**Background**

Clubs, event stewards and hobby pilots want a small camera drone that can also speak to people on the ground. The product is a guarded quadcopter with a live camera and a loudspeaker that plays recorded spoken messages on command. It flies indoors and outdoors in calm, dry weather, often close to walls and people.

The maker moulds small plastic parts and has a bench assembly line. Its mould tools may have at most two side slides. Wires may be soldered only at the bench, never inside the aircraft.

**Goals**

- Hover for 5 minutes on one battery, which is changed by hand without tools.
- Give at least twice its own weight in thrust.
- Record short messages and play them so that speech is understood 10 m away in hover.
- Let the user set the camera by hand from level to at least 25° upward.
- Keep walls and a flat hand off the blades, from the sides and from above.

**Constraints**

- Volume: 20,000 a year. It is a low-priced product, so cost matters a great deal.
- Size: no more than 195 × 195 mm and 105 mm high, to fit the carrying case.
- Take-off mass: under 250 g, the legal limit for its class.
- Supply: 11.1 V, from a three-cell lithium polymer battery charged outside the aircraft.
- Radio: it works with an existing handset, with control at 2.4 GHz and analogue video at 5.8 GHz.
- Short knocks without breakage:
  - guard: 20 N down on a corner and 30 N from the side
  - loudspeaker: 30 N forward near its top
  - camera: 20 N rearward
  - foot: 10 N outward
- The blades must also stay clear of the guard when 20 N presses down anywhere on it.

---

Positions run from the aircraft's centre. Heights run from the floor.

**1. What the brief asks of each rotor**

I budget 180 g but size the thrust for 200 g, because the pieces may add up to that. Each rotor then carries 0.2 × 9.81 / 4 = 0.49 N in hover and must reach about 1 N. The knocks, at 10 to 30 N, are far larger than any flight load, so they size the plastic.

**2. Blades of 66 mm on an 82 mm square**

- **Larger:** 76.2 mm blades with the same clearances make the aircraft 197 mm wide, over the 195 mm limit.
- **Smaller:** 50.8 mm blades raise hover power in proportion to 1/diameter, from 45 W to 58 W. The 5.8 Wh battery would then be empty after 6 minutes, with little reserve.
- **Chosen:** 66 mm leaves 16 mm between neighbouring discs and gives a width of 177 mm.

**3. Motors that drive the blades directly**

A 1404 motor of 4,600 rpm/V gives 60 / (2π × 4,600) = 2.1 mN m per ampere. It needs no reducer.

| State | Torque needed | Motor gives |
|---|---|---|
| Hover, about 23,000 rpm | 3.8 mN m | 9 mN m lasting |
| Full throttle, about 38,000 rpm | 10 mN m | 17 mN m peak |

Full throttle is a ninth above the lasting rating, though it also empties the battery in under 90 s. The windings' heat over that time is still to be worked out; if it is too much, the speed controller must cap the throttle. Thrust there is estimated at 1.3 N a rotor, which the motor's lower bearing passes into its base.

At most, four motors at 9 A and the electronics at 1.1 A draw 37 A. The connector is good for 40 A and the 80C, 0.52 Ah pack for 41 A.

**4. An open cage instead of ducts**

A duct works only with a tip gap of about a millimetre, and a light rim bends further than that in a knock. I set the rim 10.7 mm outside the blade tips, narrowing to 9.4 mm where it turns in toward the waists and to 6.3 mm at the corner screw blocks. Ribs rise from it to an octagon and four rings at 70 to 73 mm, and pass about 6 mm above the blades.

The cage keeps off walls and a flat hand. A finger can still enter through the 35.6 mm rings, between the ribs, round the tower or from below. The brief asks for protection of a flat hand only, so the cage is drawn open. Close to people that hazard remains: the buyer must say whether fingers are to be kept out too, which would need closer bars. Meanwhile, a warning says to keep fingers out and to disarm the motors before taking hold of the aircraft. Its three lines of 2 mm type need about 9 mm of height, and the guard's widest bar, the rim, is 3.8 mm. The warning is therefore a 30 × 12 mm label on the back of the speaker tower, just above the cage, where a pilot standing behind the aircraft sees it. Before release, the manual must repeat it.

**5. Loudspeaker on top, battery below**

Hung under the battery, the 42.5 mm speaker tower would lift everything by its own height. The camera's top would go from 82.4 to 125 mm, over the limit. On top, the aircraft is 93.5 mm high, and the battery drops straight out below.

The blades come within 25 mm of the centre. A 34 mm driver in a 42 mm tower leaves about 4 mm to them. A 40 mm driver with the same walls would leave about 1 mm.

The driver faces up, so people directly below hear it less well. Its sealed bowl holds about 6 cm³, partly filled by the driver, which suits speech and not bass.

**6. Camera at the front rim**

The pod is 17.4 mm wide, so it cannot sit where the front discs come within 16 mm of each other. I place it further forward, about 3 mm outside both discs, on a bracket over the guard's front rim.

The pivot lies inside the pod, so the pod's foot swings away from the blades. Two cheeks squeeze a lug with an M2 screw. About 17 N of clamping gives 2 × 0.3 × 17 × 2 mm = 20 N mm of friction. A hard knock turns the pod to its stop at 0° or 30°.

The transmitter makes about 1 W of heat. An aluminium plate carries part of it out under the pod.

**7. Load path from guard to tray**

A 2.1 mm strut runs from each motor seat to the guard's corner. If one strut takes the whole 20 N, the moment where its root flare ends is 20 × 29.6 = 592 N mm. The section there is 1.93 × 6.2 mm, so the stress is about 48 MPa. Conditioned PA6-GF30 breaks near 105 MPa.

The arms are channels, open below, that hold the motor leads. Frame and guard share this resin for its stiffness.

**8. Leads that plug in while their sockets lie open**

- Motor plugs go up from below onto headers under the speed controller board.
- The camera's lead runs along a slotted keel bar, under a silicone sleeve, and through a notch in the tray.
- Power, camera and sound leads plug into the main board before the tower closes over it.
- The main board stands on four silicone grommets, which shield its gyro from rotor vibration.

**9. A battery that clips in**

The battery case rises between two fences. Two pegs centre it before the contacts meet and stop a reversed one. Tongues in its sides snap over square barbs, and squeezing both tongues frees it.

**Making**

At 20,000 a year, I mould the plastic parts; the moulds' share of the price is still to be worked out. None needs more than two slides.

- Frame, guard and propellers: PA6-GF30, moulded by straight pull.
- Legs: PA6, which gives in a hard landing. One slide.
- Body cover, battery case and lid, camera bracket, base and hood: PC-ABS, with up to two slides.
- Speaker housing and cup: ABS, which takes solvent cement.
- Lampshades: tinted PC.
- Heat sink: blanked from 0.8 mm aluminium.
- Foam gaskets: die-cut.
- Three FR4 boards.
- Bought: motors, driver, camera, transmitter, lens, battery, connectors, grommets, warning label and screws.

**Assembly**

1. Seat the motors, set the legs under them, and drive 16 M2 screws through legs and frame into the motors.
2. Lay in the speed controller board with its connectors soldered on. Screw its battery connector to the tray and plug in the motors.
3. Lay the camera's lead in the tray's notch. Screw on the cover with the leads standing up through its opening, lay in the lampshades and fit the main board.
4. Build the speaker module at the bench and stick the warning label on its back. Plug in the leads, set the module on, and drive its two screws from below through the tray and board.
5. Fit the propellers, then the guard.
6. Build the camera pod at the bench, screw its bracket to the rim and plug in its lead.
7. Clip in the battery.

**Service**

The rings give access to the propeller screws, but a propeller comes out only with the guard off. That takes four screws and the camera's plug. Cup and housing are cemented around the driver, so the three are changed as one.

**Check against the brief**

| Target | Verdict |
|---|---|
| 195 × 195 × 105 mm | Met: 177 × 177 × 93.5 mm |
| Under 250 g | Met on estimate: 180 g, perhaps 200 g |
| 5 minutes' hover | Met on estimate: 5.8 Wh / 45 W = 7.7 minutes to empty, or 6.2 with the usual fifth left in the cells; to be tested |
| Twice its weight in thrust | 4 × 1.3 / 1.96 = 2.65 on estimate; to be tested |
| 11.1 V, handset's radio bands | Met: three cells of 3.7 V; 2.4 GHz antenna and 5.8 GHz transmitter. That the existing handset links with them isn't shown: its control protocol and video format must be had from the buyer and matched |
| Battery change without tools | Met: two tongues, squeezed by hand |
| Camera tilt of 25° | Met: 30° |
| Recorded messages | Provided for by a microphone, flash memory and an amplifier; to be tested |
| Speech at 10 m | To be tested, also from directly below; if unclear, it needs a deflector over the slots or a stronger driver |
| Walls and a flat hand kept off | Met at rest: the tips run at least 13 mm inside the rim's outer face and about 6 mm under the ribs; not proof against fingers |
| Blades clear under 20 N | To be tested; the cage may use up most of its 6 mm. Its sag must be worked out first, and the ribs deepened if they come too near |
| Guard corner, 20 N | 48 MPa in the strut; to be tested |
| Guard side, 30 N | To be tested |
| Loudspeaker, 30 N | 30 × 39.2 / 21 = 56 N on two screws; to be tested |
| Camera, 20 N | To be tested at both ends of the tilt |
| Foot, 10 N | Below 40 MPa in the leg's straps; to be tested |
| Two slides, soldering at the bench only | Met: the battery case takes two, for its tongues; leads joined inside the aircraft only plug in |
| Low price | Not costed; parts, moulds and labour must be added up before release |

The motors are open for cooling, so the aircraft stays limited to dry weather. Cooling of the video transmitter is also to be tested.

design.py (build123d, millimetres) builds the pieces and their assembly, and ends with product, the parts list, where each made piece names the folder of its shop programs. Its other words: bodies: what moves as one, the first standing still; joins: how the copies of a body hold; joints: a tree, each at 0 in the pose drawn; holds_by: the pair that keeps a setting, or hand, or load; stops: copies that meet at the end of a range; cables: drawn only; order: each copy with the way it comes from, and how far; show: about six seconds of the product at work; limbs: a latch, tab or flap that bends as part of its piece; yearly: how many are made in a year; spec: the ratings, loads, sizes and flows of such a product; drives: what moves each axis; balances: it walks, flies, swims or balances. Part 1 of 2:

FILE: design.py
"""Guarded 2.5 inch camera quadcopter with a loudspeaker tower. x points to the camera, y left, z up."""

from functools import cache
from math import cos, degrees, pi, radians, sin, sqrt, tan

from build123d import *


# Layout
MOTOR_PITCH = 82
MOTOR_XY = MOTOR_PITCH / 2
MOTOR_R = MOTOR_XY * sqrt(2)
ARM_ANGLES = (45, 135, 225, 315)  # front left, rear left, rear right, front right
BLADE_ANGLES = (226, 74, 286, 134)
WALL, INNER_R = 1.2, 0.4
DRAFT = 1
RIB_DRAFT = 0.6
SHUT_OFF = 4  # lean of faces where the mould's halves close on each other
GATE_ROOM = 0.4  # for what is left of a gate

# Thread-forming screws
SMALL_D, SMALL_PILOT, SMALL_CLEAR = 1.4, 1.1, 1.7
SCREW_D, SCREW_PILOT, SCREW_CLEAR = 1.7, 1.35, 2
SPIGOT_D, SPIGOT_SEAT_D = 3.4, 3.6
M2_CLEAR = 2.3

# Frame; lengths along an arm run from the middle of the aircraft, those of a strut from its motor
FRAME_TOP = 48
SEAT_Z, SEAT_D, SEAT_BORE = 40, 21.2, 19.2
SEAT_HOLE_D, MOTOR_BOSS_D = 7, 4.2
AIR_R, AIR_WINDOW = 6.8, (3.4, 3.8)  # cooling air for the windings, through seat and leg
ARM_W, ARM_ROOM, ARM_FROM, ARM_ROOM_FROM = 5.8, 3.6, 27, 30.4
WIRE_SLOT_W, WIRE_SLOT_TOP = 4, 42.2
BRACE_T, BRACE_ROOT, BRACE_END = 1.25, (17, 13.3), (52.4, 8)
STRUT_T = 2.1
STRUT_FLARE = ((9.9, 3.6), (13.6, STRUT_T / 2))
PADDLE_Z, PADDLE_TOP, PADDLE_W = 52, 54, 7.4
STRUT_SIDE = ((10, FRAME_TOP), (10, 41.5), (36, 50.2), (39.5, PADDLE_Z), (39.5, PADDLE_TOP), (34, PADDLE_TOP))
PADDLE_PLAN = ((34, STRUT_T / 2), (35.4, STRUT_T / 2), (40, PADDLE_W / 2), (45.5, PADDLE_W / 2), (51.6, 0))
PADDLE_BLEND, PADDLE_TIP_R = 4, 1.3
CORNER_SCREW_R, CORNER_SPIGOT_H = 43.2, 0.8
TRAY_W, TRAY_Z, TRAY_CORNER = 44.2, 42, 2.5
COVER_SCREW_PITCH = 34
TRAY_BOSS_D = 3.6
ROOT_RIB_FROM, ROOT_RIB_Z = 22.4, 39  # the arm's walls run on under the tray
VENT_Y, VENT = 15, (12, 4.8)  # also the driver's way to the speaker screws
KEEL_W, KEEL_Z, KEEL_TOP, KEEL_FRONT, KEEL_REAR = 3.3, 43.2, 45, 44.5, 31.8
KEEL_SLOT_W, KEEL_SLOT_FROM, KEEL_SLOT_TO = 1.7, 28.5, 35.6
KEEL_ARROW_X, KEEL_ARROW_R = 26.8, 1.2
SLEEVE_L, SLEEVE_T = 2.2, 0.4
KEY_PIN_AT, KEY_PIN_D = (0, -6.3), 2.6  # lets the speed controller board in one way only
FENCE_Y, FENCE_T, FENCE_L, FENCE_Z, FENCE_GUSSET_X = 11.2, 1.4, 26, 34, 8  # guide the battery case and brace it across
BARB_Y, BARB_Z, BARB_W = 10, 38.6, 7  # square-topped, 0.9 deep in the windows of the case's tongues
GUIDE_AT, GUIDE_D, GUIDE_Z = (16, 5.5), 3.6, 36  # two pegs centre the pack before the pins touch, and stop a reversed one
LEAD_NOTCH_W, KEY_NOTCH_W, LEAD_NOTCH_Z = 2.4, 4, 45.4  # in front; behind, where the cover's key drops in

# Leg
LEG_PLATE_Z, LEG_PLATE_D = 38.5, 20.6
LEG_OUT, LEG_SPAN, LEG_T = 1, 13.2, 2
LEG_TOP_W, LEG_FOOT_W = 7.4, 6
LEG_RIB_W, LEG_RIB_H = 4, 2  # between the screw heads
DRIVER_WAY_D = 4.2  # past the foot to the inner motor screws

# Guard
RIM_R, RIM_W, RIM_Z, RIM_TOP = 45.6, 3.8, 55.5, 58.5
LOBE_END, BLEND_R, WAIST_R = 15, 28, 11
SIDE_WAIST, FRONT_WAIST = (73.6, 37), (77.6, 30)  # distance from the middle, slope of its flanks
CAGE_Z, CAGE_TOP = 70, 73
RING_D, RING_T = 38.4, 1.4
OCTAGON_IN, OCTAGON_DIAGONAL_IN, OCTAGON_T, OCTAGON_CORNER = 38.6, 43.8, 2.4, 9
LOBE_RIB_ANGLES, LOBE_RIB_T = (-57, -19, 19, 57), 1.9
LOBE_RIB_OVER = ((18.5, CAGE_TOP), (35, 68.8), (47.1, 58))
LOBE_RIB_UNDER = ((18.5, CAGE_Z), (33.4, 66.2), (44.2, 56.6))
WAIST_RIB_T, FRONT_RIB_Y = 3.4, 12
BLOCK_FROM, BLOCK_W = 39.3, 7.6
NOSE_X, NOSE_D, NOSE_SPIGOT_H = 79, 6, 1.5

# Body cover and lamps
COVER_W, COVER_Z, COVER_TOP = 44.6, 48.1, 51
COVER_BOSS_D, COVER_RECESS_D = 4.8, 2.9
COVER_STEP = (0.7, 0.3)  # round the edge of its top: wide, deep
STACK_PITCH, STACK_POST_D, STACK_POST_TOP = 20, 3.8, 54  # 20 x 20 flight stack pattern
COVER_OPENING_D, COVER_PAD_L = 18, 12
COVER_TAB_AT, COVER_TAB_Z, COVER_KEY_Z = 8, 47.2, 46.6
BOARD_KEY_R, BOARD_KEY_ANGLE, BOARD_KEY = 17.6, 207, (2.8, 1.2)  # lets the main board on one way only
LAMP_D, LAMP_FROM, LAMP_TIP = 4.2, 14.8, 23
LAMP_FLANGE_X, LAMP_FLANGE_D, LAMP_FLANGE_T = 18.3, 5.8, 1.1

# Speaker module
TOWER_Z, TOWER_D, TOWER_T = COVER_TOP, 42, 1.3
SHOULDER_Z, SHOULDER_D = 90.2, 37.8
TOWER_TOP, TOWER_TOP_D, CROWN_D, CROWN_H = 93, 34, 21.4, 0.5
SLOTS, SLOT_R, SLOT_L, SLOT_W, SLOT_START = 30, 14.4, 4, 1.5, -3
ARROW_X, ARROW_R = 8.2, 1.7
DRIVER_D, DRIVER_Z, DRIVER_RIM, DRIVER_DEPTH = 34, 86.4, 2, 10
GASKET_T, GASKET_BORE = 3, 28  # squeezed to 2
CUP_TOP, CUP_Z, CUP_BORE, CUP_SKIRT = 84.4, 73.8, 29.2, 3.5
CUP_POST_Y, CUP_POST_D, GLUE_GAP = 14.4, 3.9, 0.08
TOWER_KEY_W, TOWER_KEY_H, CUP_KEY_Z = 1.1, 0.9, 80  # ribs that clock the cup in the housing, and the housing on the cover
SOUND_SCREW_X, SOUND_SOCKET_AT = 11.5, (8.1, -6.3)
SPEAKER_WIRE_AT, SPEAKER_WIRE_PITCH = (-9.8, 5.5), 1.8
MICROPHONE_AT, PORT_Z, PORT_D, DUCT_W = (-11, -6.5), 71.5, 1.2, 3.4  # a duct leads from the microphone to a port in the tower's back
LABEL_ZS, LABEL_ARC, LABEL_T = (75, 87), 90, 0.2  # the warning, above the cage and the microphone's port

# Boards
BOARD_T = 1
ESC_Z, ESC_W = 45.4, 41
MAIN_Z, MAIN_D, MAIN_WAIST, MAIN_NOTCH_W = 55.4, 37, 21, 14
GROMMET_D, GROMMET_NECK, GROMMET_BORE, GROMMET_H = 4.4, 3.5, 2.5, 3.8  # as fitted, 4.2 high when free
STACK_THREAD_L = 4
SOUND_Z, SOUND_L, SOUND_W = 68.8, 28, 21
ACCESS_D = 3.6  # for the speaker screws and their driver, through the speed controller board
PHASE_R, PHASE_PITCH, PHASE_PIN_D, PHASE_PIN_L = 20, 2, 1, 3  # headers for the motors' plugs, under the board
MOTOR_PLUG, MOTOR_PLUG_Z, MOTOR_PLUG_H, MOTOR_PLUG_TAIL = (6.6, 2.6), 39.4, 4, 3.5
HARNESS_Y, HARNESS_PITCH = 6.6, 1.5  # two rows of three solder holes for the lead to the main board
SOCKETS = {"power stage": (-3, 6.7), "camera": (4.4, -6.7), "sound": (-4, -6.7), "receiver": (3.8, 1.2)}  # on the main board
SH_T, SH_H, SH_MATED, SH_DEPTH = 2.9, 4.25, 6.3, 3  # JST SH, 1 mm pitch: a socket's thickness and height, its height with the plug, and how deep that enters
PLUG_GRIP = 0.04  # by so much a plug is tight
LEAD_RISE_AT, LEAD_ARCH_Z = (5, 14.6), 65  # where the leads pass the main board, and their height over it
ANTENNA_R, ANTENNA_ANGLE, ANTENNA_D, ANTENNA_L, ANTENNA_RISE, ANTENNA_BEND = 16.8, 158, 0.6, 31, 9, 16  # a quarter wave at 2.4 GHz
BAROMETER_AT, BAROMETER_ROOM, FOAM_W, FOAM_RING_T, FOAM_T = (-13, -1), 2.8, 5, 1.2, 2
PACK_WIRE, PHASE_WIRE, THIN_WIRE = 2, 1.1, 0.6  # 18 and 26 AWG leads; supply wires and the thickness of the flat signal leads

# Battery
CASE_L, CASE_W, CASE_Z, CASE_T, CASE_CHAMFER = 66.4, 22, 12, 1.2, 4.9
CASE_RIB_Y = 3.3
PANEL_X, PANEL_Z, PANEL_DEPTH = (9.5, 24.5), (15.3, 33), 0.15
TONGUE_W, TONGUE_Z, TONGUE_SLIT, TONGUE_ROOM = 13, 20, 1, 1.6  # squeezed with 5 N each to let the pack go
GRIP_Z, GRIP_PITCH, LATCH_PLAY = 29.5, 2.2, 0.2
PACK, PACK_TERMINAL = (58, 17, 21), (20, 3, 8, 4.5)  # its protection board: place, length, width, height; 1.8 is left over the cells for tape and swelling
PACK_Z = CASE_Z + CASE_T
LID_L, LID_TOP, LID_WELL_L, LID_WELL_Z, LID_RIB_X = 42, 41.8, 23, 39.5, 10
SOCKET, SOCKET_BASE, SOCKET_Z, SOCKET_TOP, TAP_PITCH = (18, 6), (22, 8), 36.3, 41.2, 2
BLADE_PITCH, BLADE_PIN_D, BLADE_PIN_L = 12, 3, 4  # pins of the battery connector
CONNECTOR, CONNECTOR_EAR_AT, CONNECTOR_EAR_D = (17, 5), (4.2, 5.4), 4.4

# 1404 motor; heights from the underside of its base
MOTOR_Z, MOTOR_H = 44.4, 11.2
MOTOR_BASE_D, MOTOR_LIP_H, BELL_D = 18.9, 5.4, 17.8
MOTOR_PCD, MOTOR_PLATE = 12, 2.4
STATOR_D, STATOR_Z, STATOR_H, TEETH, POLES = 14, 4, 4, 9, 12
BELL_VENT_RS, BELL_BAR_W = (3.4, 6.9), 4.6
TUBE_D, AIR_GAP, MAGNET_T, BELL_PLATE = 6.2, 0.2, 1, 1.9
SHAFT_D, BEARING_D, BEARING_W, BEARING_ZS = 2, 5, 2.5, (1, 6.3)

# Propeller; blade rows are radius, leading edge, trailing edge, rise between them, thickness
HUB_Z, HUB_H, HUB_D, HUB_TOP_D = MOTOR_Z + MOTOR_H, 8, 17.2, 15.4
PROP_BORE, PROP_SCREW_PITCH, PROP_RECESS_D, PROP_SEAT = 1.5, 9.5, 4.2, 4
BLADE_Z, BLADE_EDGE, CAMBER = 3.9, 0.5, 0.035
BLADE_ROWS = ((5.5, 4.7, -4.5, 5.8, 1.5), (9.5, 5.1, -4.5, 5.8, 1.5), (14, 5.6, -4.5, 5.1, 1.4), (19, 5.3, -4.3, 3.6, 1.3), (24, 4.6, -4, 2.6, 1.2),
              (28.3, 3.9, -3.8, 2, 1.1), (31, 3, -3.7, 1.6, 1.05), (32.2, 2.1, -3.6, 1.3, 1), (32.8, 0.8, -3.5, 1, 1))

# Camera
POD_REAR, POD_FRONT, POD_W, POD_Z, POD_TOP, POD_EDGE, POD_T = 54.6, 73, 17.4, 61, 82.4, 2.5, 1.1
LENS_X, LENS_Z, LENS_D, LENS_H, GLASS_D, GLASS_RIM = 72.2, 75, 10, 2.35, 5, 1.95
LENS_HOLE, FOCUS_TRAVEL = 10.8, 1  # the head passes freely through the hood
LENS_THREAD, LENS_L, GLASS_FLANGE = 7, 7.8, (6, 0, 1.2)
POD_SCREW_X, POD_SCREW_Y = 69.9, 5.7
CAMERA_X, CAMERA_BODY, HOLDER_D, HOLDER_L, SENSOR_Z = 61.2, (5, 14, 12), 8.6, 7.4, 2  # 14 mm nano camera
VTX_X, VTX_BODY, VTX_ANTENNA_Y, VTX_CRADLE_Y = 56.8, (2.9, 13, 15), 5.45, 4.2
SINK_T, SINK_W, SINK_TOP, SINK_TAIL_W, SINK_TAIL_Z, SINK_SLOT_W, SINK_CORNER = 0.8, 12, 80, 14.4, 54, 3, 0.5
PIVOT_X, PIVOT_Z, TILT = 65.8, 65.2, 30  # inside the pod, so that its foot swings away from the blades
LUG_T, CHEEK_T, KNUCKLE_R, CHEEK_FRONT, LUG_FLANGE_W = 2.8, 1.6, 2.7, 69, 7.6
BRACKET_W, BRACKET_REAR_W, BRACKET_Z, BRACKET_FRONT, BRACKET_NOSE_D = 17.6, 20.2, 55, 81, 8.6
LEDGE_X = POD_FRONT - 0.8  # the hood rests on it at no tilt

BOTTOM = (Align.CENTER, Align.CENTER, Align.MIN)


def lean(height, draft=DRAFT):
    return abs(height) * tan(radians(draft))


def level(z):
    return Plane.XY.offset(z)


def forward(x, z):
    """A place on the centre plane whose z looks ahead."""
    return Plane((x, 0, z), (0, 1, 0), (1, 0, 0)).location


def pin(d, z0, z1, draft=RIB_DRAFT, mode=Mode.ADD):
    """A boss or cored hole at each current location, d across at z0 and narrowing toward z1."""
    wide, narrow = d / 2, d / 2 - lean(z1 - z0, draft)
    with Locations((0, 0, min(z0, z1))):
        Cone(*((wide, narrow) if z1 > z0 else (narrow, wide)), abs(z1 - z0), align=BOTTOM, mode=mode)


def rod(d, z0, z1, mode=Mode.ADD):
    with Locations((0, 0, z0)):
        Cylinder(d / 2, z1 - z0, align=BOTTOM, mode=mode)


def block(size, z0, z1, at=(0, 0), draft=RIB_DRAFT, corner=0, turn=0):
    """A drafted block, of that size at z0 and narrowing toward z1."""
    with BuildPart() as part:
        for z, less in ((z0, 0), (z1, lean(z1 - z0, draft))):
            with BuildSketch(level(z)):
                with Locations(at):
                    if corner:
                        RectangleRounded(size[0] - 2 * less, size[1] - 2 * less, corner - less, rotation=turn)
                    else:
                        Rectangle(size[0] - 2 * less, size[1] - 2 * less, rotation=turn)
        loft(ruled=True)
    return part.part


def pocket(size, mouth, floor, corner):
    """A drafted pocket, rounded at its floor."""
    with BuildPart() as part:
        add(block(size, mouth, floor, corner=corner))
        fillet(part.edges().group_by(Axis.Z)[-1 if floor > mouth else 0], INNER_R)
    return part.part


def outline(points, plane=Plane.XZ):
    with BuildSketch(plane) as sketch:
        with BuildLine():
            Polyline(*points, close=True)
        make_face()
    return sketch.sketch


def turned(x, y, angle):
    return x * cos(radians(angle)) - y * sin(radians(angle)), x * sin(radians(angle)) + y * cos(radians(angle))


def arms(radius=0):
    return PolarLocations(radius, len(ARM_ANGLES), ARM_ANGLES[0])


def motor_screws():
    return PolarLocations(MOTOR_PCD / 2, 4, 45)


# ---------------------------------------------------------------- frame and legs


def air_windows(z):
    with BuildSketch(level(z)) as windows:
        with GridLocations(0, 2 * AIR_R, 1, 2):
            RectangleRounded(*AIR_WINDOW, 1.2)
    return windows.sketch


def wire_channel():
    """The room under an arm, and a slot from there to the seat's middle hole: the motor's plug drops through that, and its leads slide along the slot."""
    wall, hole = MOTOR_R - SEAT_D / 2, MOTOR_R - SEAT_HOLE_D / 2 + 1.2
    with BuildPart() as channel:
        add(block((wall - ARM_ROOM_FROM, ARM_ROOM), ROOT_RIB_Z - 1, FRAME_TOP - WALL, ((wall + ARM_ROOM_FROM) / 2, 0)))
        add(block((hole - wall + 0.6, WIRE_SLOT_W), SEAT_Z, WIRE_SLOT_TOP, ((hole + wall - 0.6) / 2, 0), SHUT_OFF))
    return channel.part


@cache
def frame_arm():
    with BuildPart() as arm:
        with Locations((MOTOR_R, 0)):
            pin(SEAT_D, FRAME_TOP, SEAT_Z)
        add(block((MOTOR_R - ARM_FROM, ARM_W), FRAME_TOP, SEAT_Z, ((MOTOR_R + ARM_FROM) / 2, 0)))
        for side in (1, -1):
            root, end = Vector(BRACE_ROOT[0], side * BRACE_ROOT[1]), Vector(BRACE_END[0], side * BRACE_END[1])
            add(block(((end - root).length, BRACE_T), FRAME_TOP, SEAT_Z, (root + end) / 2, turn=-side * (end - root).get_angle(Vector(1, 0))))
        with BuildPart(mode=Mode.PRIVATE) as strut:
            extrude(outline(STRUT_SIDE), PADDLE_W / 2, both=True)
            with BuildPart(mode=Mode.INTERSECT):
                for z in (PADDLE_TOP, SEAT_Z):
                    half = [(u, v - lean(PADDLE_TOP - z, RIB_DRAFT)) for u, v in (*STRUT_FLARE, (MOTOR_R, STRUT_T / 2))]
                    add(outline([*half, *((u, -v) for u, v in half[::-1])], level(z)))
                loft(ruled=True)
            with BuildSketch(level(PADDLE_Z)) as paddle:
                Polygon(*((x, -y) for x, y in PADDLE_PLAN[:-1]), *PADDLE_PLAN[::-1], align=None)
                fillet([v for corners in paddle.vertices().group_by(Axis.X)[1:-1] for v in corners], PADDLE_BLEND)
                fillet(paddle.vertices().sort_by(Axis.X)[-1], PADDLE_TIP_R)
            extrude(amount=PADDLE_TOP - PADDLE_Z)
            with Locations((CORNER_SCREW_R, 0)):
                pin(SPIGOT_SEAT_D, PADDLE_TOP, PADDLE_TOP - CORNER_SPIGOT_H, 3, Mode.SUBTRACT)
                rod(SCREW_CLEAR, PADDLE_Z, PADDLE_TOP, Mode.SUBTRACT)
        with Locations((MOTOR_R, 0)):
            add(strut.part)
            pin(SEAT_BORE, FRAME_TOP, SEAT_Z + WALL, mode=Mode.SUBTRACT)
            rod(SEAT_HOLE_D, SEAT_Z, SEAT_Z + WALL, Mode.SUBTRACT)
            add(extrude(air_windows(SEAT_Z), WALL, mode=Mode.PRIVATE), mode=Mode.SUBTRACT)
            with motor_screws():
                pin(MOTOR_BOSS_D, SEAT_Z + WALL, MOTOR_Z)
                pin(M2_CLEAR + 0.1, MOTOR_Z, SEAT_Z, mode=Mode.SUBTRACT)
            # a rib that ties the strut's root to the floor
            add(block((5.6, 1), SEAT_Z + WALL, MOTOR_Z - 0.3, (SEAT_BORE / 2 - 2.5, 0)))
        add(wire_channel(), mode=Mode.SUBTRACT)
    return arm.part


@cache
def keel(reach):
    """Half of the keel bar."""
    start = TRAY_W / 2 - WALL / 2
    with BuildPart() as bar:
        with BuildSketch(level(KEEL_Z)):
            with Locations(((start + reach) / 2, 0)):
                Rectangle(reach - start, KEEL_W)
            if reach > KEEL_SLOT_TO:
                with Locations(((KEEL_SLOT_FROM + KEEL_SLOT_TO) / 2, 0)):
                    Rectangle(KEEL_SLOT_TO - KEEL_SLOT_FROM, KEEL_SLOT_W, mode=Mode.SUBTRACT)
        extrude(amount=KEEL_TOP - KEEL_Z)
        if reach > KEEL_SLOT_TO:
            with BuildSketch(level(KEEL_TOP)):
                with Locations((KEEL_ARROW_X, 0)):
                    RegularPolygon(KEEL_ARROW_R, 3)
            extrude(amount=-0.25, mode=Mode.SUBTRACT)
    return bar.part


def barb_window():
    """The room over the left barb, up through the tray's floor."""
    face = FENCE_Y + lean(TRAY_Z - FENCE_Z, RIB_DRAFT)
    with BuildPart() as window:
        for z in (BARB_Z, TRAY_Z + WALL):
            more = lean(z - BARB_Z, 4)
            half, back = BARB_W / 2 + more, face + lean(z - BARB_Z, RIB_DRAFT)
            add(outline([(half, BARB_Y - more), (half, back), (-half, back), (-half, BARB_Y - more)], level(z)))
        loft(ruled=True)
    return window.part


@cache
def fence():
    """The left fence, flared at its foot, with its barb and two gussets to the tray's side."""
    slope, back, half = lean(TRAY_Z - FENCE_Z, RIB_DRAFT), FENCE_Y + FENCE_T, FENCE_L / 2
    with BuildPart() as part:
        extrude(outline([(FENCE_Y, TRAY_Z), (FENCE_Y + 0.75 * slope, FENCE_Z + 2), (back - slope - 0.5, FENCE_Z), (back - slope, FENCE_Z), (back, TRAY_Z)], Plane.YZ), half, both=True)
        extrude(outline([(half, TRAY_Z), (half - 0.3, FENCE_Z + 3), (half - 3, FENCE_Z), (3 - half, FENCE_Z), (0.3 - half, FENCE_Z + 3), (-half, TRAY_Z)]), TRAY_W, both=True, mode=Mode.INTERSECT)
        extrude(outline([(BARB_Y, BARB_Z), (BARB_Y, BARB_Z - 0.5), (FENCE_Y + 0.75 * slope, FENCE_Z + 2), (FENCE_Y + 0.5, FENCE_Z + 2), (FENCE_Y + 0.5, BARB_Z)], Plane.YZ), BARB_W / 2, both=True)
        side = TRAY_W / 2 - WALL / 2
        gusset = extrude(outline([(back - 0.5, TRAY_Z), (back - 0.5, FENCE_Z + 1.5), (side - 1, SEAT_Z), (side, SEAT_Z), (side, TRAY_Z)], Plane.YZ), WALL, both=True, mode=Mode.PRIVATE)
        with GridLocations(2 * FENCE_GUSSET_X, 0, 2, 1):
            add(gusset & block((WALL, 2 * TRAY_W), TRAY_Z, FENCE_Z))
    return part.part


@cache
def arm_root():
    """The arm's two walls, carried on under the tray's corner."""
    with BuildPart() as root:
        extrude(outline([(ROOT_RIB_FROM, TRAY_Z), (ROOT_RIB_FROM + 3, ROOT_RIB_Z), (ARM_ROOM_FROM + 2, ROOT_RIB_Z), (ARM_ROOM_FROM + 8, SEAT_Z), (ARM_ROOM_FROM + 8, TRAY_Z)]), ARM_W, both=True)
        add(block((2 * MOTOR_R, ARM_W), FRAME_TOP, ROOT_RIB_Z), mode=Mode.INTERSECT)
    return root.part


def connector_ears():
    return Locations(CONNECTOR_EAR_AT, (-CONNECTOR_EAR_AT[0], -CONNECTOR_EAR_AT[1]))


def guide_pegs():
    return Locations(GUIDE_AT, (-GUIDE_AT[0], GUIDE_AT[1]))


@cache
def make_frame():
    floor, inside = TRAY_Z + WALL, (TRAY_W - 2 * WALL,) * 2
    with BuildPart() as frame:
        with arms():
            add(frame_arm())
        # the tray's wall is as deep as the arms, but for the room of the battery case
        add(block((TRAY_W,) * 2, FRAME_TOP, SEAT_Z, corner=TRAY_CORNER))
        add(pocket(inside, SEAT_Z - 1, TRAY_Z, TRAY_CORNER - WALL), mode=Mode.SUBTRACT)
        extrude(outline([(FENCE_Y + 1, TRAY_Z), (FENCE_Y + 6, SEAT_Z - 0.1), (-FENCE_Y - 6, SEAT_Z - 0.1), (-FENCE_Y - 1, TRAY_Z)], Plane.YZ), CASE_L / 2 + 5, both=True, mode=Mode.SUBTRACT)
        with arms():
            add(arm_root())
            add(wire_channel(), mode=Mode.SUBTRACT)
            add(block((2 * ARM_ROOM_FROM + 1, ARM_ROOM), ROOT_RIB_Z - 1, TRAY_Z), mode=Mode.SUBTRACT)
        add(keel(KEEL_FRONT))
        add(keel(KEEL_REAR), rotation=(0, 0, 180))
        add(pocket(inside, FRAME_TOP, floor, TRAY_CORNER - WALL), mode=Mode.SUBTRACT)
        with PolarLocations(0, 2):
            add(fence())
            add(barb_window(), mode=Mode.SUBTRACT)
        with GridLocations(COVER_SCREW_PITCH, COVER_SCREW_PITCH, 2, 2):
            pin(TRAY_BOSS_D, floor, ESC_Z)
            pin(SMALL_PILOT + 0.04, ESC_Z, TRAY_Z, mode=Mode.SUBTRACT)
        with Locations(KEY_PIN_AT):
            pin(KEY_PIN_D, floor, PADDLE_TOP)
        with guide_pegs():
            pin(GUIDE_D, TRAY_Z, GUIDE_Z + 1.4)
            pin(GUIDE_D - 2 * lean(TRAY_Z - GUIDE_Z - 1.4, RIB_DRAFT), GUIDE_Z + 1.4, GUIDE_Z, 38)
            pin(GUIDE_D - 2, floor, GUIDE_Z + 2, mode=Mode.SUBTRACT)
        with BuildSketch(level(TRAY_Z)):
            RectangleRounded(CONNECTOR[0] + 0.4, CONNECTOR[1] + 0.4, 1.2)
            with connector_ears():
                Circle(M2_CLEAR / 2)
            with arms(PHASE_R):
                SlotOverall(MOTOR_PLUG[0] + 0.6, MOTOR_PLUG[1] + 0.6, rotation=90)
            with GridLocations(0, 2 * VENT_Y, 1, 2):
                RectangleRounded(*VENT, 1)
        extrude(amount=WALL, mode=Mode.SUBTRACT)
        for side, width in ((1, LEAD_NOTCH_W), (-1, KEY_NOTCH_W)):
            add(block((2 * WALL, width), FRAME_TOP, LEAD_NOTCH_Z, (side * (TRAY_W - WALL) / 2, 0), 3), mode=Mode.SUBTRACT)
    return frame.part


@cache
def make_leg():
    middle, radius = LEG_OUT - LEG_SPAN / 2, LEG_SPAN / 2
    with BuildPart() as leg:
        with BuildSketch(Plane.XZ) as loop:
            with Locations((middle, radius)):
                Circle(radius)
                Rectangle(LEG_SPAN, SEAT_Z + 1 - radius, align=(Align.CENTER, Align.MIN))
        with BuildSketch(Plane.XZ) as eye:
            with Locations((middle, radius)):
                Circle(radius - LEG_T)
                Rectangle(LEG_SPAN - 2 * LEG_T, LEG_PLATE_Z - radius, align=(Align.CENTER, Align.MIN))
            fillet(eye.vertices().group_by(Axis.Y)[-1], 1)
        extrude(loop.sketch, LEG_TOP_W / 2, both=True, taper=RIB_DRAFT)
        extrude(eye.sketch, LEG_TOP_W / 2 + 0.1, both=True, taper=-RIB_DRAFT, mode=Mode.SUBTRACT)
        extrude(outline([(LEG_FOOT_W / 2, -1), (LEG_TOP_W / 2 - 0.05, SEAT_Z), (0.05 - LEG_TOP_W / 2, SEAT_Z), (-LEG_FOOT_W / 2, -1)], Plane.YZ), LEG_SPAN + 1, both=True, mode=Mode.INTERSECT)
        with BuildSketch(Plane.XZ) as rib:
            with Locations((middle, LEG_PLATE_Z + 0.5)):
                Rectangle(LEG_SPAN - LEG_T, LEG_RIB_H + 0.5, align=(Align.CENTER, Align.MAX))
        extrude(rib.sketch, LEG_RIB_W / 2, both=True, taper=RIB_DRAFT)
        # the plate under the motor seat
        with BuildPart(mode=Mode.PRIVATE) as plate:
            rod(LEG_PLATE_D, LEG_PLATE_Z - 1, SEAT_Z)
            half, root = LEG_PLATE_D / 2 + 1, LEG_PLATE_Z - lean(MOTOR_PCD / 2 / sqrt(2), RIB_DRAFT)
            edge = root + lean(half, RIB_DRAFT)
            extrude(outline([(0, root), (half, edge), (half, SEAT_Z), (-half, SEAT_Z), (-half, edge)], Plane.YZ), half, both=True, mode=Mode.INTERSECT)
        add(plate.part)
        pin(SEAT_HOLE_D - 0.15, SEAT_Z, SEAT_Z + 1, 10)
        pin(SEAT_HOLE_D - 2.4, SEAT_Z + 1, SEAT_Z - 0.4, 5, Mode.SUBTRACT)
        with motor_screws():
            rod(M2_CLEAR, LEG_PLATE_Z - 0.2, SEAT_Z, Mode.SUBTRACT)
            rod(DRIVER_WAY_D, 0, radius, Mode.SUBTRACT)
        extrude(air_windows(LEG_PLATE_Z - 0.2), SEAT_Z - LEG_PLATE_Z + 0.2, mode=Mode.SUBTRACT)
    return leg.part


# ---------------------------------------------------------------- guard


def rim_flank(waist, out):
    """From the end of a lobe to the middle of a waist on the +y side: the points of the rim's line, set out by so much."""
    reach, slope = waist
    on = lambda centre, r, angle: centre + Vector(sin(radians(angle)), cos(radians(angle))) * r
    lobe = Vector(-MOTOR_XY, MOTOR_XY)
    blend = on(lobe, RIM_R - BLEND_R, LOBE_END)
    straight = on(blend, BLEND_R, slope)
    foot = reach + WAIST_R * (1 - cos(radians(slope)))
    hollow = on(Vector(straight.X + (straight.Y - foot) / tan(radians(slope)), foot), WAIST_R, slope)
    return [on(lobe, RIM_R + out, -45), on(lobe, RIM_R + out, 0), *(on(blend, BLEND_R + out, a) for a in (LOBE_END, (LOBE_END + slope) / 2, slope)),
            *(on(hollow, out - WAIST_R, a) for a in (slope, slope / 2, 0))]


def rim_plan(out, z):
    with BuildSketch(level(z)) as plan:
        with BuildLine():
            for angle, waist in ((0, SIDE_WAIST), (90, SIDE_WAIST), (180, SIDE_WAIST), (270, FRONT_WAIST)):
                flanks = [[turned(side * p.X, p.Y, angle) for p in rim_flank(waist, out)] for side in (1, -1)]
                for p in flanks:
                    ThreePointArc(*p[0:3])
                    ThreePointArc(*p[2:5])
                    Line(*p[4:6])
                    ThreePointArc(*p[5:8])
                Line(flanks[0][-1], flanks[1][-1])
        make_face()
    return plan.sketch


def octagon(out, z):
    with BuildSketch(level(z)) as plan:
        Rectangle(*(2 * (OCTAGON_IN + out),) * 2)
        Rectangle(*(2 * (OCTAGON_DIAGONAL_IN + out),) * 2, rotation=45, mode=Mode.INTERSECT)
        fillet(plan.vertices(), OCTAGON_CORNER + out)
    return plan.sketch


def waist_arch(reach):
    """Upper and lower line of a rib from the octagon down to a waist."""
    start = OCTAGON_IN + OCTAGON_T / 2
    middle = start + 0.56 * (reach - start)
    return ((start, CAGE_TOP), (middle, 69.2), (reach + 0.6, 58)), ((start, CAGE_Z), (middle - 1.5, 66.6), (reach - 1.6, 56.6))


def guard_ribs():
    """Each rib's place, upper and lower line, and thickness."""
    ribs = [(Rot(Z=a) * Pos(MOTOR_R, 0) * Rot(Z=b), LOBE_RIB_OVER, LOBE_RIB_UNDER, LOBE_RIB_T) for a in ARM_ANGLES for b in LOBE_RIB_ANGLES]
    ribs += [(Rot(Z=a), *waist_arch(SIDE_WAIST[0]), WAIST_RIB_T) for a in (90, 180, 270)]
    return ribs + [(Pos(0, y), *waist_arch(FRONT_WAIST[0]), WAIST_RIB_T) for y in (FRONT_RIB_Y, -FRONT_RIB_Y)]


@cache
def guard_rib(over, under, thickness):
    with BuildPart() as rib:
        with BuildSketch(Plane.XZ):
            with BuildLine():
                ThreePointArc(*over)
                ThreePointArc(*under)
                Line(over[0], under[0])
                Polyline(over[-1], (over[-1][0], under[-1][1]), under[-1])
            make_face()
        extrude(amount=thickness, both=True)
        add(block((4 * RIM_R, thickness), RIM_Z, CAGE_TOP + 1), mode=Mode.INTERSECT)
    return rib.part


def octagon_prism(out, more):
    """Set out by so much at the cage's underside, and by more at its top."""
    with BuildPart() as prism:
        loft([octagon(out, CAGE_Z), octagon(out + more, CAGE_TOP)], ruled=True)
    return prism.part


@cache
def cage_openings():
    """The rooms inside the octagon and the four rings. They narrow upward, so that the guard stays on the core's islands."""
    slope = lean(CAGE_TOP - CAGE_Z)
    with BuildPart() as rooms:
        with arms(MOTOR_R):
            pin(RING_D - 2 * RING_T, CAGE_Z, CAGE_TOP, DRAFT)
        add(octagon_prism(OCTAGON_T, slope), mode=Mode.SUBTRACT)
        add(octagon_prism(0, -slope))
    return rooms.part


@cache
def make_guard():
    block_to = RIM_R + 0.9
    with BuildPart() as guard:
        add(octagon_prism(OCTAGON_T, -lean(CAGE_TOP - CAGE_Z)))
        with arms(MOTOR_R):
            pin(RING_D, CAGE_Z, CAGE_TOP, DRAFT)
        add(cage_openings(), mode=Mode.SUBTRACT)
        with BuildPart(mode=Mode.PRIVATE) as rim:
            for side, mode in ((1, Mode.ADD), (-1, Mode.SUBTRACT)):
                loft([rim_plan(side * (RIM_W / 2 - lean(z - RIM_Z)), z) for z in (RIM_Z, RIM_TOP)], ruled=True, mode=mode)
            fillet(rim.edges().group_by(Axis.Z)[-1], 0.5)
        add(rim.part)
        add([guard_rib(*rib).moved(place) for place, *rib in guard_ribs()])
        with arms(MOTOR_R):
            for z in (RIM_TOP, PADDLE_TOP):
                add(block((block_to - BLOCK_FROM, BLOCK_W), RIM_Z, z, ((block_to + BLOCK_FROM) / 2, 0), corner=1.5))
        with arms(MOTOR_R + CORNER_SCREW_R):
            pin(SPIGOT_D, PADDLE_TOP, PADDLE_TOP - CORNER_SPIGOT_H, 5)
            pin(SCREW_PILOT + 0.12, PADDLE_TOP - CORNER_SPIGOT_H, RIM_TOP - 0.9, mode=Mode.SUBTRACT)
        with Locations((NOSE_X, 0)):
            rod(NOSE_D, RIM_Z, RIM_TOP)
            pin(SPIGOT_SEAT_D, RIM_TOP, RIM_TOP - NOSE_SPIGOT_H, 3, Mode.SUBTRACT)
            rod(SCREW_CLEAR, RIM_Z, RIM_TOP, Mode.SUBTRACT)
    return guard.part


# ---------------------------------------------------------------- propellers


def blade_arc(row, up=0.0, past=0.0):
    """Trailing edge, crown and leading edge of a blade's section, as (y, z)."""
    _, lead, trail, rise, thickness = row
    chord, edge = lead - trail, rise / 2 + past * rise / (lead - trail)
    return [(trail - past, BLADE_Z - edge + up * BLADE_EDGE), ((lead + trail) / 2, BLADE_Z + CAMBER * chord + up * thickness), (lead + past, BLADE_Z + edge + up * BLADE_EDGE)]


def under_blade(row, past, x):
    """What lies between a blade's mean line and the hub's underside."""
    trail, crown, lead = blade_arc(row, past=past)
    with BuildSketch(Plane.YZ.offset(x)) as section:
        with BuildLine():
            ThreePointArc(trail, crown, lead)
            Polyline(lead, (lead[0] + lean(lead[1] + 1, 4), -1), (trail[0] - lean(trail[1] + 1, 4), -1), trail)
        make_face()
    return section.sketch


@cache
def blade():
    with BuildPart() as part:
        for row in BLADE_ROWS:
            back, face = blade_arc(row, 0.5), blade_arc(row, -0.5)
            with BuildSketch(Plane.YZ.offset(row[0])):
                with BuildLine():
                    ThreePointArc(*back)
                    Line(back[2], face[2])
                    ThreePointArc(*face[::-1])
                    Line(face[0], back[0])
                make_face()
        loft()
    return part.part


@cache
def make_propeller_a():
    """Turns anticlockwise, seen from above."""
    with BuildPart() as prop:
        Cone(HUB_D / 2, HUB_TOP_D / 2, HUB_H, align=BOTTOM)
        fillet(prop.edges().sort_by(Axis.Z)[-1], 0.3)
        # the hub is filled out under each blade, so that it leaves the mould
        with BuildPart(mode=Mode.PRIVATE) as root:
            extrude(under_blade(BLADE_ROWS[1], 0.3, BLADE_ROWS[0][0] - 1), HUB_D / 2, dir=(1, 0, 0))
            pin(HUB_D + 0.3, HUB_H, 0, mode=Mode.INTERSECT)
        with PolarLocations(0, 3):
            add(root.part)
            add(blade())
        with BuildSketch(level(HUB_H)) as pockets:
            Circle(HUB_TOP_D / 2 - 1.2)
            Circle(2.2, mode=Mode.SUBTRACT)
            Rectangle(1.1, HUB_D, mode=Mode.SUBTRACT)
            with PolarLocations(0, 2):
                Polygon((0.5, 0), (HUB_D / 2, -7.6), (HUB_D / 2, 7.6), align=None, mode=Mode.SUBTRACT)
            fillet(pockets.vertices(), 0.3)
        extrude(amount=-HUB_H, taper=RIB_DRAFT, mode=Mode.SUBTRACT)  # right through, for the motor's cooling air
        with GridLocations(PROP_SCREW_PITCH, 0, 2, 1):
            pin(PROP_RECESS_D + 0.05, HUB_H, PROP_SEAT, mode=Mode.SUBTRACT)
            pin(M2_CLEAR, PROP_SEAT, 0, mode=Mode.SUBTRACT)
        pin(PROP_BORE + 0.12, 0, HUB_H - 1, 0.35, Mode.SUBTRACT)
        pin(2.3, HUB_H, HUB_H - 1, 15, Mode.SUBTRACT)
        pin(PROP_BORE + 0.7, 0, 0.3, 45, Mode.SUBTRACT)
    return prop.part


def make_propeller_b():
    """Turns clockwise, seen from above."""
    with BuildPart() as prop:
        add(mirror(make_propeller_a(), Plane.XZ, mode=Mode.PRIVATE))
    return prop.part


# ---------------------------------------------------------------- cover, lamps and speaker module


def tower_bore(z):
    """The radius inside the speaker housing at that height."""
    return (TOWER_D + (SHOULDER_D - TOWER_D) * (z - TOWER_Z) / (SHOULDER_Z - TOWER_Z)) / 2 - TOWER_T


def lamp_bed():
    """The room of the front lampshade."""
    with BuildPart() as bed:
        with Locations(forward(0, COVER_TOP)):
            rod(LAMP_D + 0.15, LAMP_FROM - 0.2, LAMP_TIP)
    return bed.part


@cache
def make_body_cover():
    deck, board = COVER_TOP - WALL, ESC_Z + BOARD_T
    with BuildPart() as cover:
        step, depth = COVER_STEP
        add(block((COVER_W,) * 2, COVER_Z, COVER_TOP - depth, corner=TRAY_CORNER))
        fillet(cover.edges().group_by(Axis.Z)[-1], 0.3)
        add(block((COVER_W - 2 * step,) * 2, COVER_TOP - depth, COVER_TOP, draft=10, corner=TRAY_CORNER - step))
        add(pocket((COVER_W - 2 * WALL,) * 2, COVER_Z, deck, TRAY_CORNER - WALL), mode=Mode.SUBTRACT)
        with GridLocations(COVER_SCREW_PITCH, COVER_SCREW_PITCH, 2, 2):
            pin(COVER_BOSS_D, deck, board, 5)
            pin(COVER_RECESS_D + 0.05, COVER_TOP, board + WALL, mode=Mode.SUBTRACT)
            rod(SMALL_CLEAR, board, deck, Mode.SUBTRACT)
        # tabs that centre it in the tray
        tip = TRAY_W / 2 - WALL - 0.1
        tab = outline([(tip - 1, deck), (tip - 0.9, COVER_TAB_Z), (tip - 0.3, COVER_TAB_Z), (tip, COVER_TAB_Z + 0.4), (tip, COVER_Z), (tip + 0.6, COVER_Z), (tip + 0.6, deck)])
        with PolarLocations(0, 4):
            with Locations((0, COVER_TAB_AT), (0, -COVER_TAB_AT)):
                add(extrude(tab, 0.45, both=True, mode=Mode.PRIVATE))
        # pads by which the middle of each side stands on the tray's rim
        with PolarLocations((COVER_W - WALL) / 2, 4):
            with Locations((0, 0, FRAME_TOP)):
                Box(WALL - 0.2, COVER_PAD_L, COVER_Z - FRAME_TOP, align=BOTTOM)
        # a key for the tray's rear notch
        add(block((WALL - 0.2, KEY_NOTCH_W - 0.6), FRAME_TOP, COVER_KEY_Z, ((WALL - COVER_W) / 2, 0), 2))
        # collar for the housing, whose short arc stops a reversed one; key and posts for the main board
        collar = tower_bore(TOWER_Z) - 0.1
        section = outline([(collar, COVER_TOP), (collar - 0.35, COVER_TOP + 1.6), (collar - 1, COVER_TOP + 1.6), (collar - 1.1, COVER_TOP)])
        for middle, span in (*((a, 40) for a in ARM_ANGLES), (270, 12)):
            add(revolve(section, Axis.Z, span, mode=Mode.PRIVATE).rotate(Axis.Z, middle - span / 2))
        add(block(BOARD_KEY, COVER_TOP, MAIN_Z + BOARD_T, turned(BOARD_KEY_R, 0, BOARD_KEY_ANGLE), turn=BOARD_KEY_ANGLE))
        with GridLocations(STACK_PITCH, STACK_PITCH, 2, 2):
            pin(STACK_POST_D, COVER_TOP, STACK_POST_TOP)
            pin(SCREW_PILOT + 0.05, STACK_POST_TOP, deck, mode=Mode.SUBTRACT)
        with BuildSketch(level(deck)):
            with GridLocations(0, 2 * CUP_POST_Y, 1, 2):
                Circle(SCREW_CLEAR / 2)
            with PolarLocations(LAMP_FLANGE_X + LAMP_FLANGE_T / 2, 2):
                Rectangle(LAMP_FLANGE_T + 0.2, LAMP_FLANGE_D + 0.3)
            Circle(COVER_OPENING_D / 2)
        extrude(amount=WALL, mode=Mode.SUBTRACT)
        with PolarLocations(0, 2):
            add(lamp_bed(), mode=Mode.SUBTRACT)
    return cover.part


def make_lampshade():
    """A light guide along z; its hollow cone turns the light of the LED above it outward."""
    r, flange, face = LAMP_D / 2, LAMP_FLANGE_X - LAMP_FROM, LAMP_TIP - LAMP_FROM
    with BuildPart() as lamp:
        with BuildSketch(Plane.XZ):
            with BuildLine():
                Polyline((0, r - 0.6), (r - 0.6, 0), (r - 0.05, 0), (r, flange), (LAMP_FLANGE_D / 2, flange), (LAMP_FLANGE_D / 2 - 0.03, flange + LAMP_FLANGE_T), (r, flange + LAMP_FLANGE_T), (r - 0.05, face - 0.5))
                TangentArc((0, face), (r - 0.05, face - 0.5), tangent=(1, 0))
                Line((0, face), (0, r - 0.6))
            make_face()
        revolve(axis=Axis.Z)
    return lamp.part


@cache
def tower_room():
    ceiling = TOWER_TOP - TOWER_T
    with BuildPart() as room:
        with BuildSketch(Plane.XZ):
            with BuildLine():
                Polyline((0, ceiling + CROWN_H), (0, TOWER_Z), (tower_bore(TOWER_Z), TOWER_Z), (tower_bore(SHOULDER_Z - 0.4), SHOULDER_Z - 0.4), (TOWER_TOP_D / 2 - 0.5, ceiling), (CROWN_D / 2, ceiling))
                TangentArc((0, ceiling + CROWN_H), (CROWN_D / 2, ceiling), tangent=(1, 0))
            make_face()
        revolve(axis=Axis.Z)
    return room.part


def microphone_port():
    with BuildPart() as port:
        with Locations(Plane((-CUP_BORE / 2, MICROPHONE_AT[1], PORT_Z), z_dir=(-1, 0, 0))):
            rod(PORT_D, 0, TOWER_D)
    return port.part


@cache
def make_speaker_housing():
    rim, seat = DRIVER_D / 2, DRIVER_Z + DRIVER_RIM
    with BuildPart() as housing:
        with BuildSketch(Plane.XZ) as side:
            with BuildLine():
                Polyline((0, TOWER_TOP + CROWN_H), (0, TOWER_Z), (TOWER_D / 2, TOWER_Z), (SHOULDER_D / 2, SHOULDER_Z), (TOWER_TOP_D / 2, TOWER_TOP), (CROWN_D / 2, TOWER_TOP))
                TangentArc((0, TOWER_TOP + CROWN_H), (CROWN_D / 2, TOWER_TOP), tangent=(1, 0))
            make_face()
            fillet([v for v in side.vertices() if v.X > CROWN_D / 2 + 1 and v.Y > TOWER_Z + 1], 1.2)
        revolve(axis=Axis.Z)
        add(tower_room(), mode=Mode.SUBTRACT)
        # ribs that centre and press the driver and stop the cup
        rib = outline([(rim + 0.2, CUP_TOP), (rim + 1.4, CUP_TOP), (rim + 1.1, SHOULDER_Z - 0.2), (rim - 0.3, TOWER_TOP - 1), (rim - 1.5, TOWER_TOP - 1), (rim - 1.4, seat), (rim + 0.1, seat)])
        with PolarLocations(0, 6, SLOT_START + 180 / SLOTS):
            add(extrude(rib, 0.45, both=True, mode=Mode.PRIVATE) & block((TOWER_D, 0.9), TOWER_TOP, CUP_TOP))
        # on the left, a key for the cup and one for the gap in the cover's collar
        foot, fade = tower_bore(TOWER_Z) - TOWER_KEY_H, TOWER_Z + 22
        for key in ([(rim + 0.25, CUP_KEY_Z + 0.6), (tower_bore(CUP_KEY_Z) + 0.3, CUP_KEY_Z - 0.6), (rim + 1.1, SHOULDER_Z - 0.2), (rim + 0.14, SHOULDER_Z + 0.8)],
                    [(foot, TOWER_Z), (foot + 1.5, TOWER_Z), (tower_bore(fade) + 0.6, fade), (foot - lean(fade - TOWER_Z, RIB_DRAFT), fade)]):
            add(extrude(outline(key, Plane.YZ), WALL, both=True, mode=Mode.PRIVATE) & block((TOWER_KEY_W, 2 * TOWER_D), key[-1][1], key[1][1], draft=0.5))
        add(microphone_port(), mode=Mode.SUBTRACT)
        with PolarLocations(SLOT_R, SLOTS, SLOT_START):
            add(block((SLOT_L, SLOT_W), TOWER_TOP + 0.1, TOWER_TOP - TOWER_T - 0.1, draft=3, corner=0.55), mode=Mode.SUBTRACT)
        with BuildSketch(level(TOWER_TOP - 0.1)):
            with Locations((ARROW_X, 0)):
                RegularPolygon(ARROW_R, 3)
        extrude(amount=1, mode=Mode.SUBTRACT)
        with PolarLocations(0, 2):
            add(lamp_bed(), mode=Mode.SUBTRACT)
    return housing.part


def cup_seat(z):
    return tower_bore(z) - GLUE_GAP


def duct():
    """Stands on the back of the sound board, from the microphone to the housing's wall."""
    (x, y), foot, top = MICROPHONE_AT, SOUND_Z + BOARD_T, CUP_TOP - WALL
    start = x + DUCT_W / 2
    return block((TOWER_D / 2, DUCT_W + 2 * lean(top - foot, RIB_DRAFT)), top, foot, (start - TOWER_D / 4, y))

@cache
def make_speaker_cup():
    """Baffle and sealed back of the driver."""
    bore, skirt, floor, flange, board = CUP_BORE / 2, CUP_TOP - CUP_SKIRT, CUP_Z + WALL, CUP_TOP - WALL, SOUND_Z + BOARD_T
    with BuildPart() as cup:
        revolve(outline([(0, CUP_Z), (bore + 1, CUP_Z), (bore + 1.1, flange), (cup_seat(skirt) - 1.5, flange), (cup_seat(skirt) - 1.4, skirt), (TOWER_D, skirt), (TOWER_D, CUP_TOP), (0, CUP_TOP)]), Axis.Z)
        add(duct())
        with GridLocations(0, 2 * CUP_POST_Y, 1, 2):
            pin(CUP_POST_D + 2 * lean(flange - COVER_TOP, RIB_DRAFT), flange, COVER_TOP)
        with PolarLocations(0, 2):
            add(block((CUP_POST_D, 2), flange, skirt, (0, bore + 1.6)))
        revolve(outline([(0, COVER_TOP), (cup_seat(COVER_TOP), COVER_TOP), (cup_seat(CUP_TOP), CUP_TOP), (0, CUP_TOP)]), Axis.Z, mode=Mode.INTERSECT)
        add(block((4, TOWER_D / 2), CUP_TOP + 1, skirt, (cup_seat(skirt) - GATE_ROOM + 2, 0)), mode=Mode.SUBTRACT)
        with BuildPart(mode=Mode.SUBTRACT) as bowl:
            pin(CUP_BORE, CUP_TOP, floor, DRAFT)
            fillet(bowl.edges().sort_by(Axis.Z)[0], INNER_R)
        with GridLocations(0, 2 * CUP_POST_Y, 1, 2):
            pin(CUP_POST_D - 1.5, CUP_TOP, COVER_TOP + 7, 0.5, Mode.SUBTRACT)
            pin(SCREW_PILOT + 0.05, COVER_TOP, COVER_TOP + 5.8, mode=Mode.SUBTRACT)
        # the notch for the housing's key, flared at its mouth
        at = (0, DRIVER_D / 2 + 2.05)
        add(block((TOWER_KEY_W + 0.1, 4), CUP_TOP, skirt, at), mode=Mode.SUBTRACT)
        extrude(outline([(0, CUP_TOP - 1.6), (TOWER_KEY_W, CUP_TOP), (-TOWER_KEY_W, CUP_TOP)], Plane.XZ.offset(2 - at[1])), 2, dir=(0, 1, 0), mode=Mode.SUBTRACT)
        add(block((TOWER_D / 2, PORT_D), board, PORT_Z + PORT_D / 2, (MICROPHONE_AT[0] + PORT_D / 2 - TOWER_D / 4, MICROPHONE_AT[1]), 1), mode=Mode.SUBTRACT)
        with GridLocations(2 * SOUND_SCREW_X, 0, 2, 1):
            pin(STACK_POST_D, CUP_Z, board)
            pin(SCREW_PILOT + 0.05, board, floor - 0.7, mode=Mode.SUBTRACT)
        # a close hole for each lead, sealed with a drop of neutral silicone
        with BuildSketch(level(CUP_Z)):
            with Locations(SPEAKER_WIRE_AT):
                with GridLocations(SPEAKER_WIRE_PITCH, 0, 2, 1):
                    Circle(THIN_WIRE / 2 + 0.1)
        extrude(amount=WALL, mode=Mode.SUBTRACT)
    return cup.part


def make_speaker_gasket():
    with BuildPart() as gasket:
        with BuildSketch():
            Circle(DRIVER_D / 2)
            Circle(GASKET_BORE / 2, mode=Mode.SUBTRACT)
        extrude(amount=GASKET_T)
    return gasket.part


def make_warning_label():
    """Lies round the back of the speaker housing."""
    side = [(tower_bore(z) + TOWER_T, z) for z in LABEL_ZS]
    section = outline([*side, *((r + LABEL_T, z) for r, z in side[::-1])])
    with BuildPart() as label:
        add(revolve(section, Axis.Z, LABEL_ARC, mode=Mode.PRIVATE).rotate(Axis.Z, 180 - LABEL_ARC / 2))
    return label.part


def make_speaker_driver():
    r, magnet = DRIVER_D / 2, 8.5
    with BuildPart() as driver:
        revolve(outline([(0, -DRIVER_DEPTH), (magnet, -DRIVER_DEPTH), (magnet, -5), (r - 5, -4.5), (r - 3.3, 0), (r, 0), (r, DRIVER_RIM), (r - 1.8, DRIVER_RIM), (r - 1.8, 1),
                         (r - 3, 1.8), (r - 4.4, 1), (5.5, -2), (3, -0.6), (0, -0.2)]), Axis.Z)
    return driver.part


# ---------------------------------------------------------------- boards


def make_speed_controller_board():
    with BuildPart() as board:
        with BuildSketch():
            RectangleRounded(ESC_W, ESC_W, 2)
            with GridLocations(COVER_SCREW_PITCH, COVER_SCREW_PITCH, 2, 2):
                Circle(SMALL_CLEAR / 2, mode=Mode.SUBTRACT)
            with GridLocations(BLADE_PITCH, 0, 2, 1):
                Circle(BLADE_PIN_D / 2 + 0.1, mode=Mode.SUBTRACT)
            with Locations(KEY_PIN_AT):
                Circle(KEY_PIN_D / 2 + 0.2, mode=Mode.SUBTRACT)
            with arms(PHASE_R):
                with GridLocations(0, PHASE_PITCH, 1, 3):
                    Circle(PHASE_PIN_D / 2 + 0.1, mode=Mode.SUBTRACT)
            with GridLocations(0, 2 * CUP_POST_Y, 1, 2):
                Circle(ACCESS_D / 2, mode=Mode.SUBTRACT)
        extrude(amount=BOARD_T)
    return board.part


def make_main_board():
    with BuildPart() as board:
        with BuildSketch() as plan:
            Circle(MAIN_D / 2)
            with GridLocations(0, MAIN_WAIST + MAIN_D, 1, 2):
                Rectangle(MAIN_NOTCH_W, MAIN_D, mode=Mode.SUBTRACT)
            fillet([v for v in plan.vertices() if abs(v.Y) > 1], 1)
            with PolarLocations(BOARD_KEY_R + 1, 1, BOARD_KEY_ANGLE):
                RectangleRounded(BOARD_KEY[0] + 3.2, BOARD_KEY[1] + 1.2, 1, mode=Mode.SUBTRACT)
            with PolarLocations(ANTENNA_R, 1, ANTENNA_ANGLE):
                Circle(ANTENNA_D / 2 + 0.05, mode=Mode.SUBTRACT)
            with GridLocations(STACK_PITCH, STACK_PITCH, 2, 2):
                Circle(GROMMET_NECK / 2, mode=Mode.SUBTRACT)
        extrude(amount=BOARD_T)
    return board.part


def make_sound_board():
    """Lies with its parts downward, turned over about y. Its tab is the floor of the microphone's duct."""
    with BuildPart() as board:
        with BuildSketch() as plan:
            Rectangle(SOUND_L, SOUND_W)
            with Locations((SOUND_L / 2, MICROPHONE_AT[1])):
                Rectangle(SOUND_L / 2, DUCT_W + 0.6)
            Circle(tower_bore(SOUND_Z + BOARD_T) - 0.3, mode=Mode.INTERSECT)
            fillet(plan.vertices(), 1)
            with GridLocations(2 * SOUND_SCREW_X, 0, 2, 1):
                Circle(SCREW_CLEAR / 2, mode=Mode.SUBTRACT)
        extrude(amount=BOARD_T)
    return board.part


def make_antenna():
    """Stands on the main board's top and follows its edge, below all that comes down with the speaker module."""
    knee = 2
    curl = ANTENNA_L - (ANTENNA_RISE - knee) - knee * pi / 2
    with BuildPart() as antenna:
        with BuildLine() as path:
            stem = Line((0, 0, -BOARD_T - 0.5), (0, 0, ANTENNA_RISE - knee))
            TangentArc(stem @ 1, (knee, 0, ANTENNA_RISE), tangent=(0, 0, 1))
            x, y = turned(0, -ANTENNA_BEND, degrees(curl / ANTENNA_BEND))
            TangentArc((knee, 0, ANTENNA_RISE), (knee + x, ANTENNA_BEND + y, ANTENNA_RISE), tangent=(1, 0, 0))
        with BuildSketch(level(-BOARD_T - 0.5)):
            Circle(ANTENNA_D / 2)
        sweep(path=path.line)
    return antenna.part


def sh_nose(ways, tight=0):
    """What enters a JST SH socket, keyed by two ribs on one side; z = 0 is the socket's mouth."""
    with BuildPart() as nose:
        with BuildSketch():
            Rectangle(ways + 1 + tight, SH_T - 1.2 + tight)
            with Locations((ways / 2 + 0.2, SH_T / 2 - 0.6), (-ways / 2 - 0.2, SH_T / 2 - 0.6)):
                Rectangle(0.6, 0.6)
        extrude(amount=-SH_DEPTH)
    return nose.part


def make_sh_socket(ways):
    with BuildPart() as socket:
        with Locations((0, 0, -SH_H)):
            Box(ways + 2, SH_T, SH_H, align=BOTTOM)
        add(sh_nose(ways), mode=Mode.SUBTRACT)
    return socket.part


def make_sh_plug(ways):
    with BuildPart() as plug:
        Box(ways + 1, SH_T - 0.1, SH_MATED - SH_H, align=BOTTOM)
        add(sh_nose(ways, PLUG_GRIP))
    return plug.part


def make_motor_header():
    """Hangs under the board: z = 0 is the board's underside."""
    mouth = MOTOR_PLUG_Z + MOTOR_PLUG_H - ESC_Z
    with BuildPart() as header:
        with BuildSketch():
            SlotOverall(*MOTOR_PLUG, rotation=90)
        extrude(amount=mouth)
        with GridLocations(0, PHASE_PITCH, 1, 3):
            rod(PHASE_PIN_D, mouth - PHASE_PIN_L, BOARD_T + 0.5)
        chamfer(header.edges().group_by(Axis.Z)[0], 0.3)
    return header.part


def make_motor_plug():
    """Its tail, where the leads leave, fits only between the arm's walls, and so keys it."""
    with BuildPart() as plug:
        with BuildSketch():
            SlotOverall(*MOTOR_PLUG, rotation=90)
        extrude(amount=MOTOR_PLUG_H)
        Box(MOTOR_PLUG[1] / 2 + MOTOR_PLUG_TAIL, ARM_ROOM - 0.3, TRAY_Z - MOTOR_PLUG_Z - 0.2, align=(Align.MIN, Align.CENTER, Align.MIN))
        with GridLocations(0, PHASE_PITCH, 1, 3):
            rod(PHASE_PIN_D - PLUG_GRIP, MOTOR_PLUG_H - PHASE_PIN_L - 0.3, MOTOR_PLUG_H, Mode.SUBTRACT)
    return plug.part


def make_barometer_gasket():
    with BuildPart() as gasket:
        with BuildSketch():
            RectangleRounded(FOAM_W, FOAM_W, 0.5)
            RectangleRounded(BAROMETER_ROOM, BAROMETER_ROOM, 0.3, mode=Mode.SUBTRACT)
        extrude(amount=FOAM_RING_T)
    return gasket.part


def make_barometer_foam():
    with BuildPart() as foam:
        with BuildSketch():
            RectangleRounded(FOAM_W, FOAM_W, 0.5)
        extrude(amount=FOAM_T)
    return foam.part


def make_grommet():
    groove = MAIN_Z - STACK_POST_TOP
    with BuildPart() as grommet:
        rod(GROMMET_D, 0, groove)
        rod(GROMMET_NECK, groove, groove + BOARD_T)
        rod(GROMMET_D, groove + BOARD_T, GROMMET_H)
        rod(GROMMET_BORE, 0, GROMMET_H, Mode.SUBTRACT)
    return grommet.part


# ---------------------------------------------------------------- battery


def case_plan(z, inset):
    x, y = CASE_L / 2 - inset, CASE_W / 2 - inset
    cut = CASE_CHAMFER - inset * (2 - sqrt(2))
    with BuildSketch(level(z)) as plan:
        Polygon((x, y), (-x, y), (-x, cut - y), (cut - x, -y), (x - cut, -y), (x, cut - y), align=None)
        fillet(plan.vertices(), 2 - inset)
    return plan.sketch


def case_shell(inset):
    """The case's outside, or the room in it."""
    with BuildPart() as shell:
        loft([case_plan(CASE_Z + inset, inset + lean(TRAY_Z - CASE_Z - inset)), case_plan(TRAY_Z, inset)], ruled=True)
    return shell.part


def case_side(z):
    """The case's half width at that height."""
    return CASE_W / 2 - lean(TRAY_Z - z)
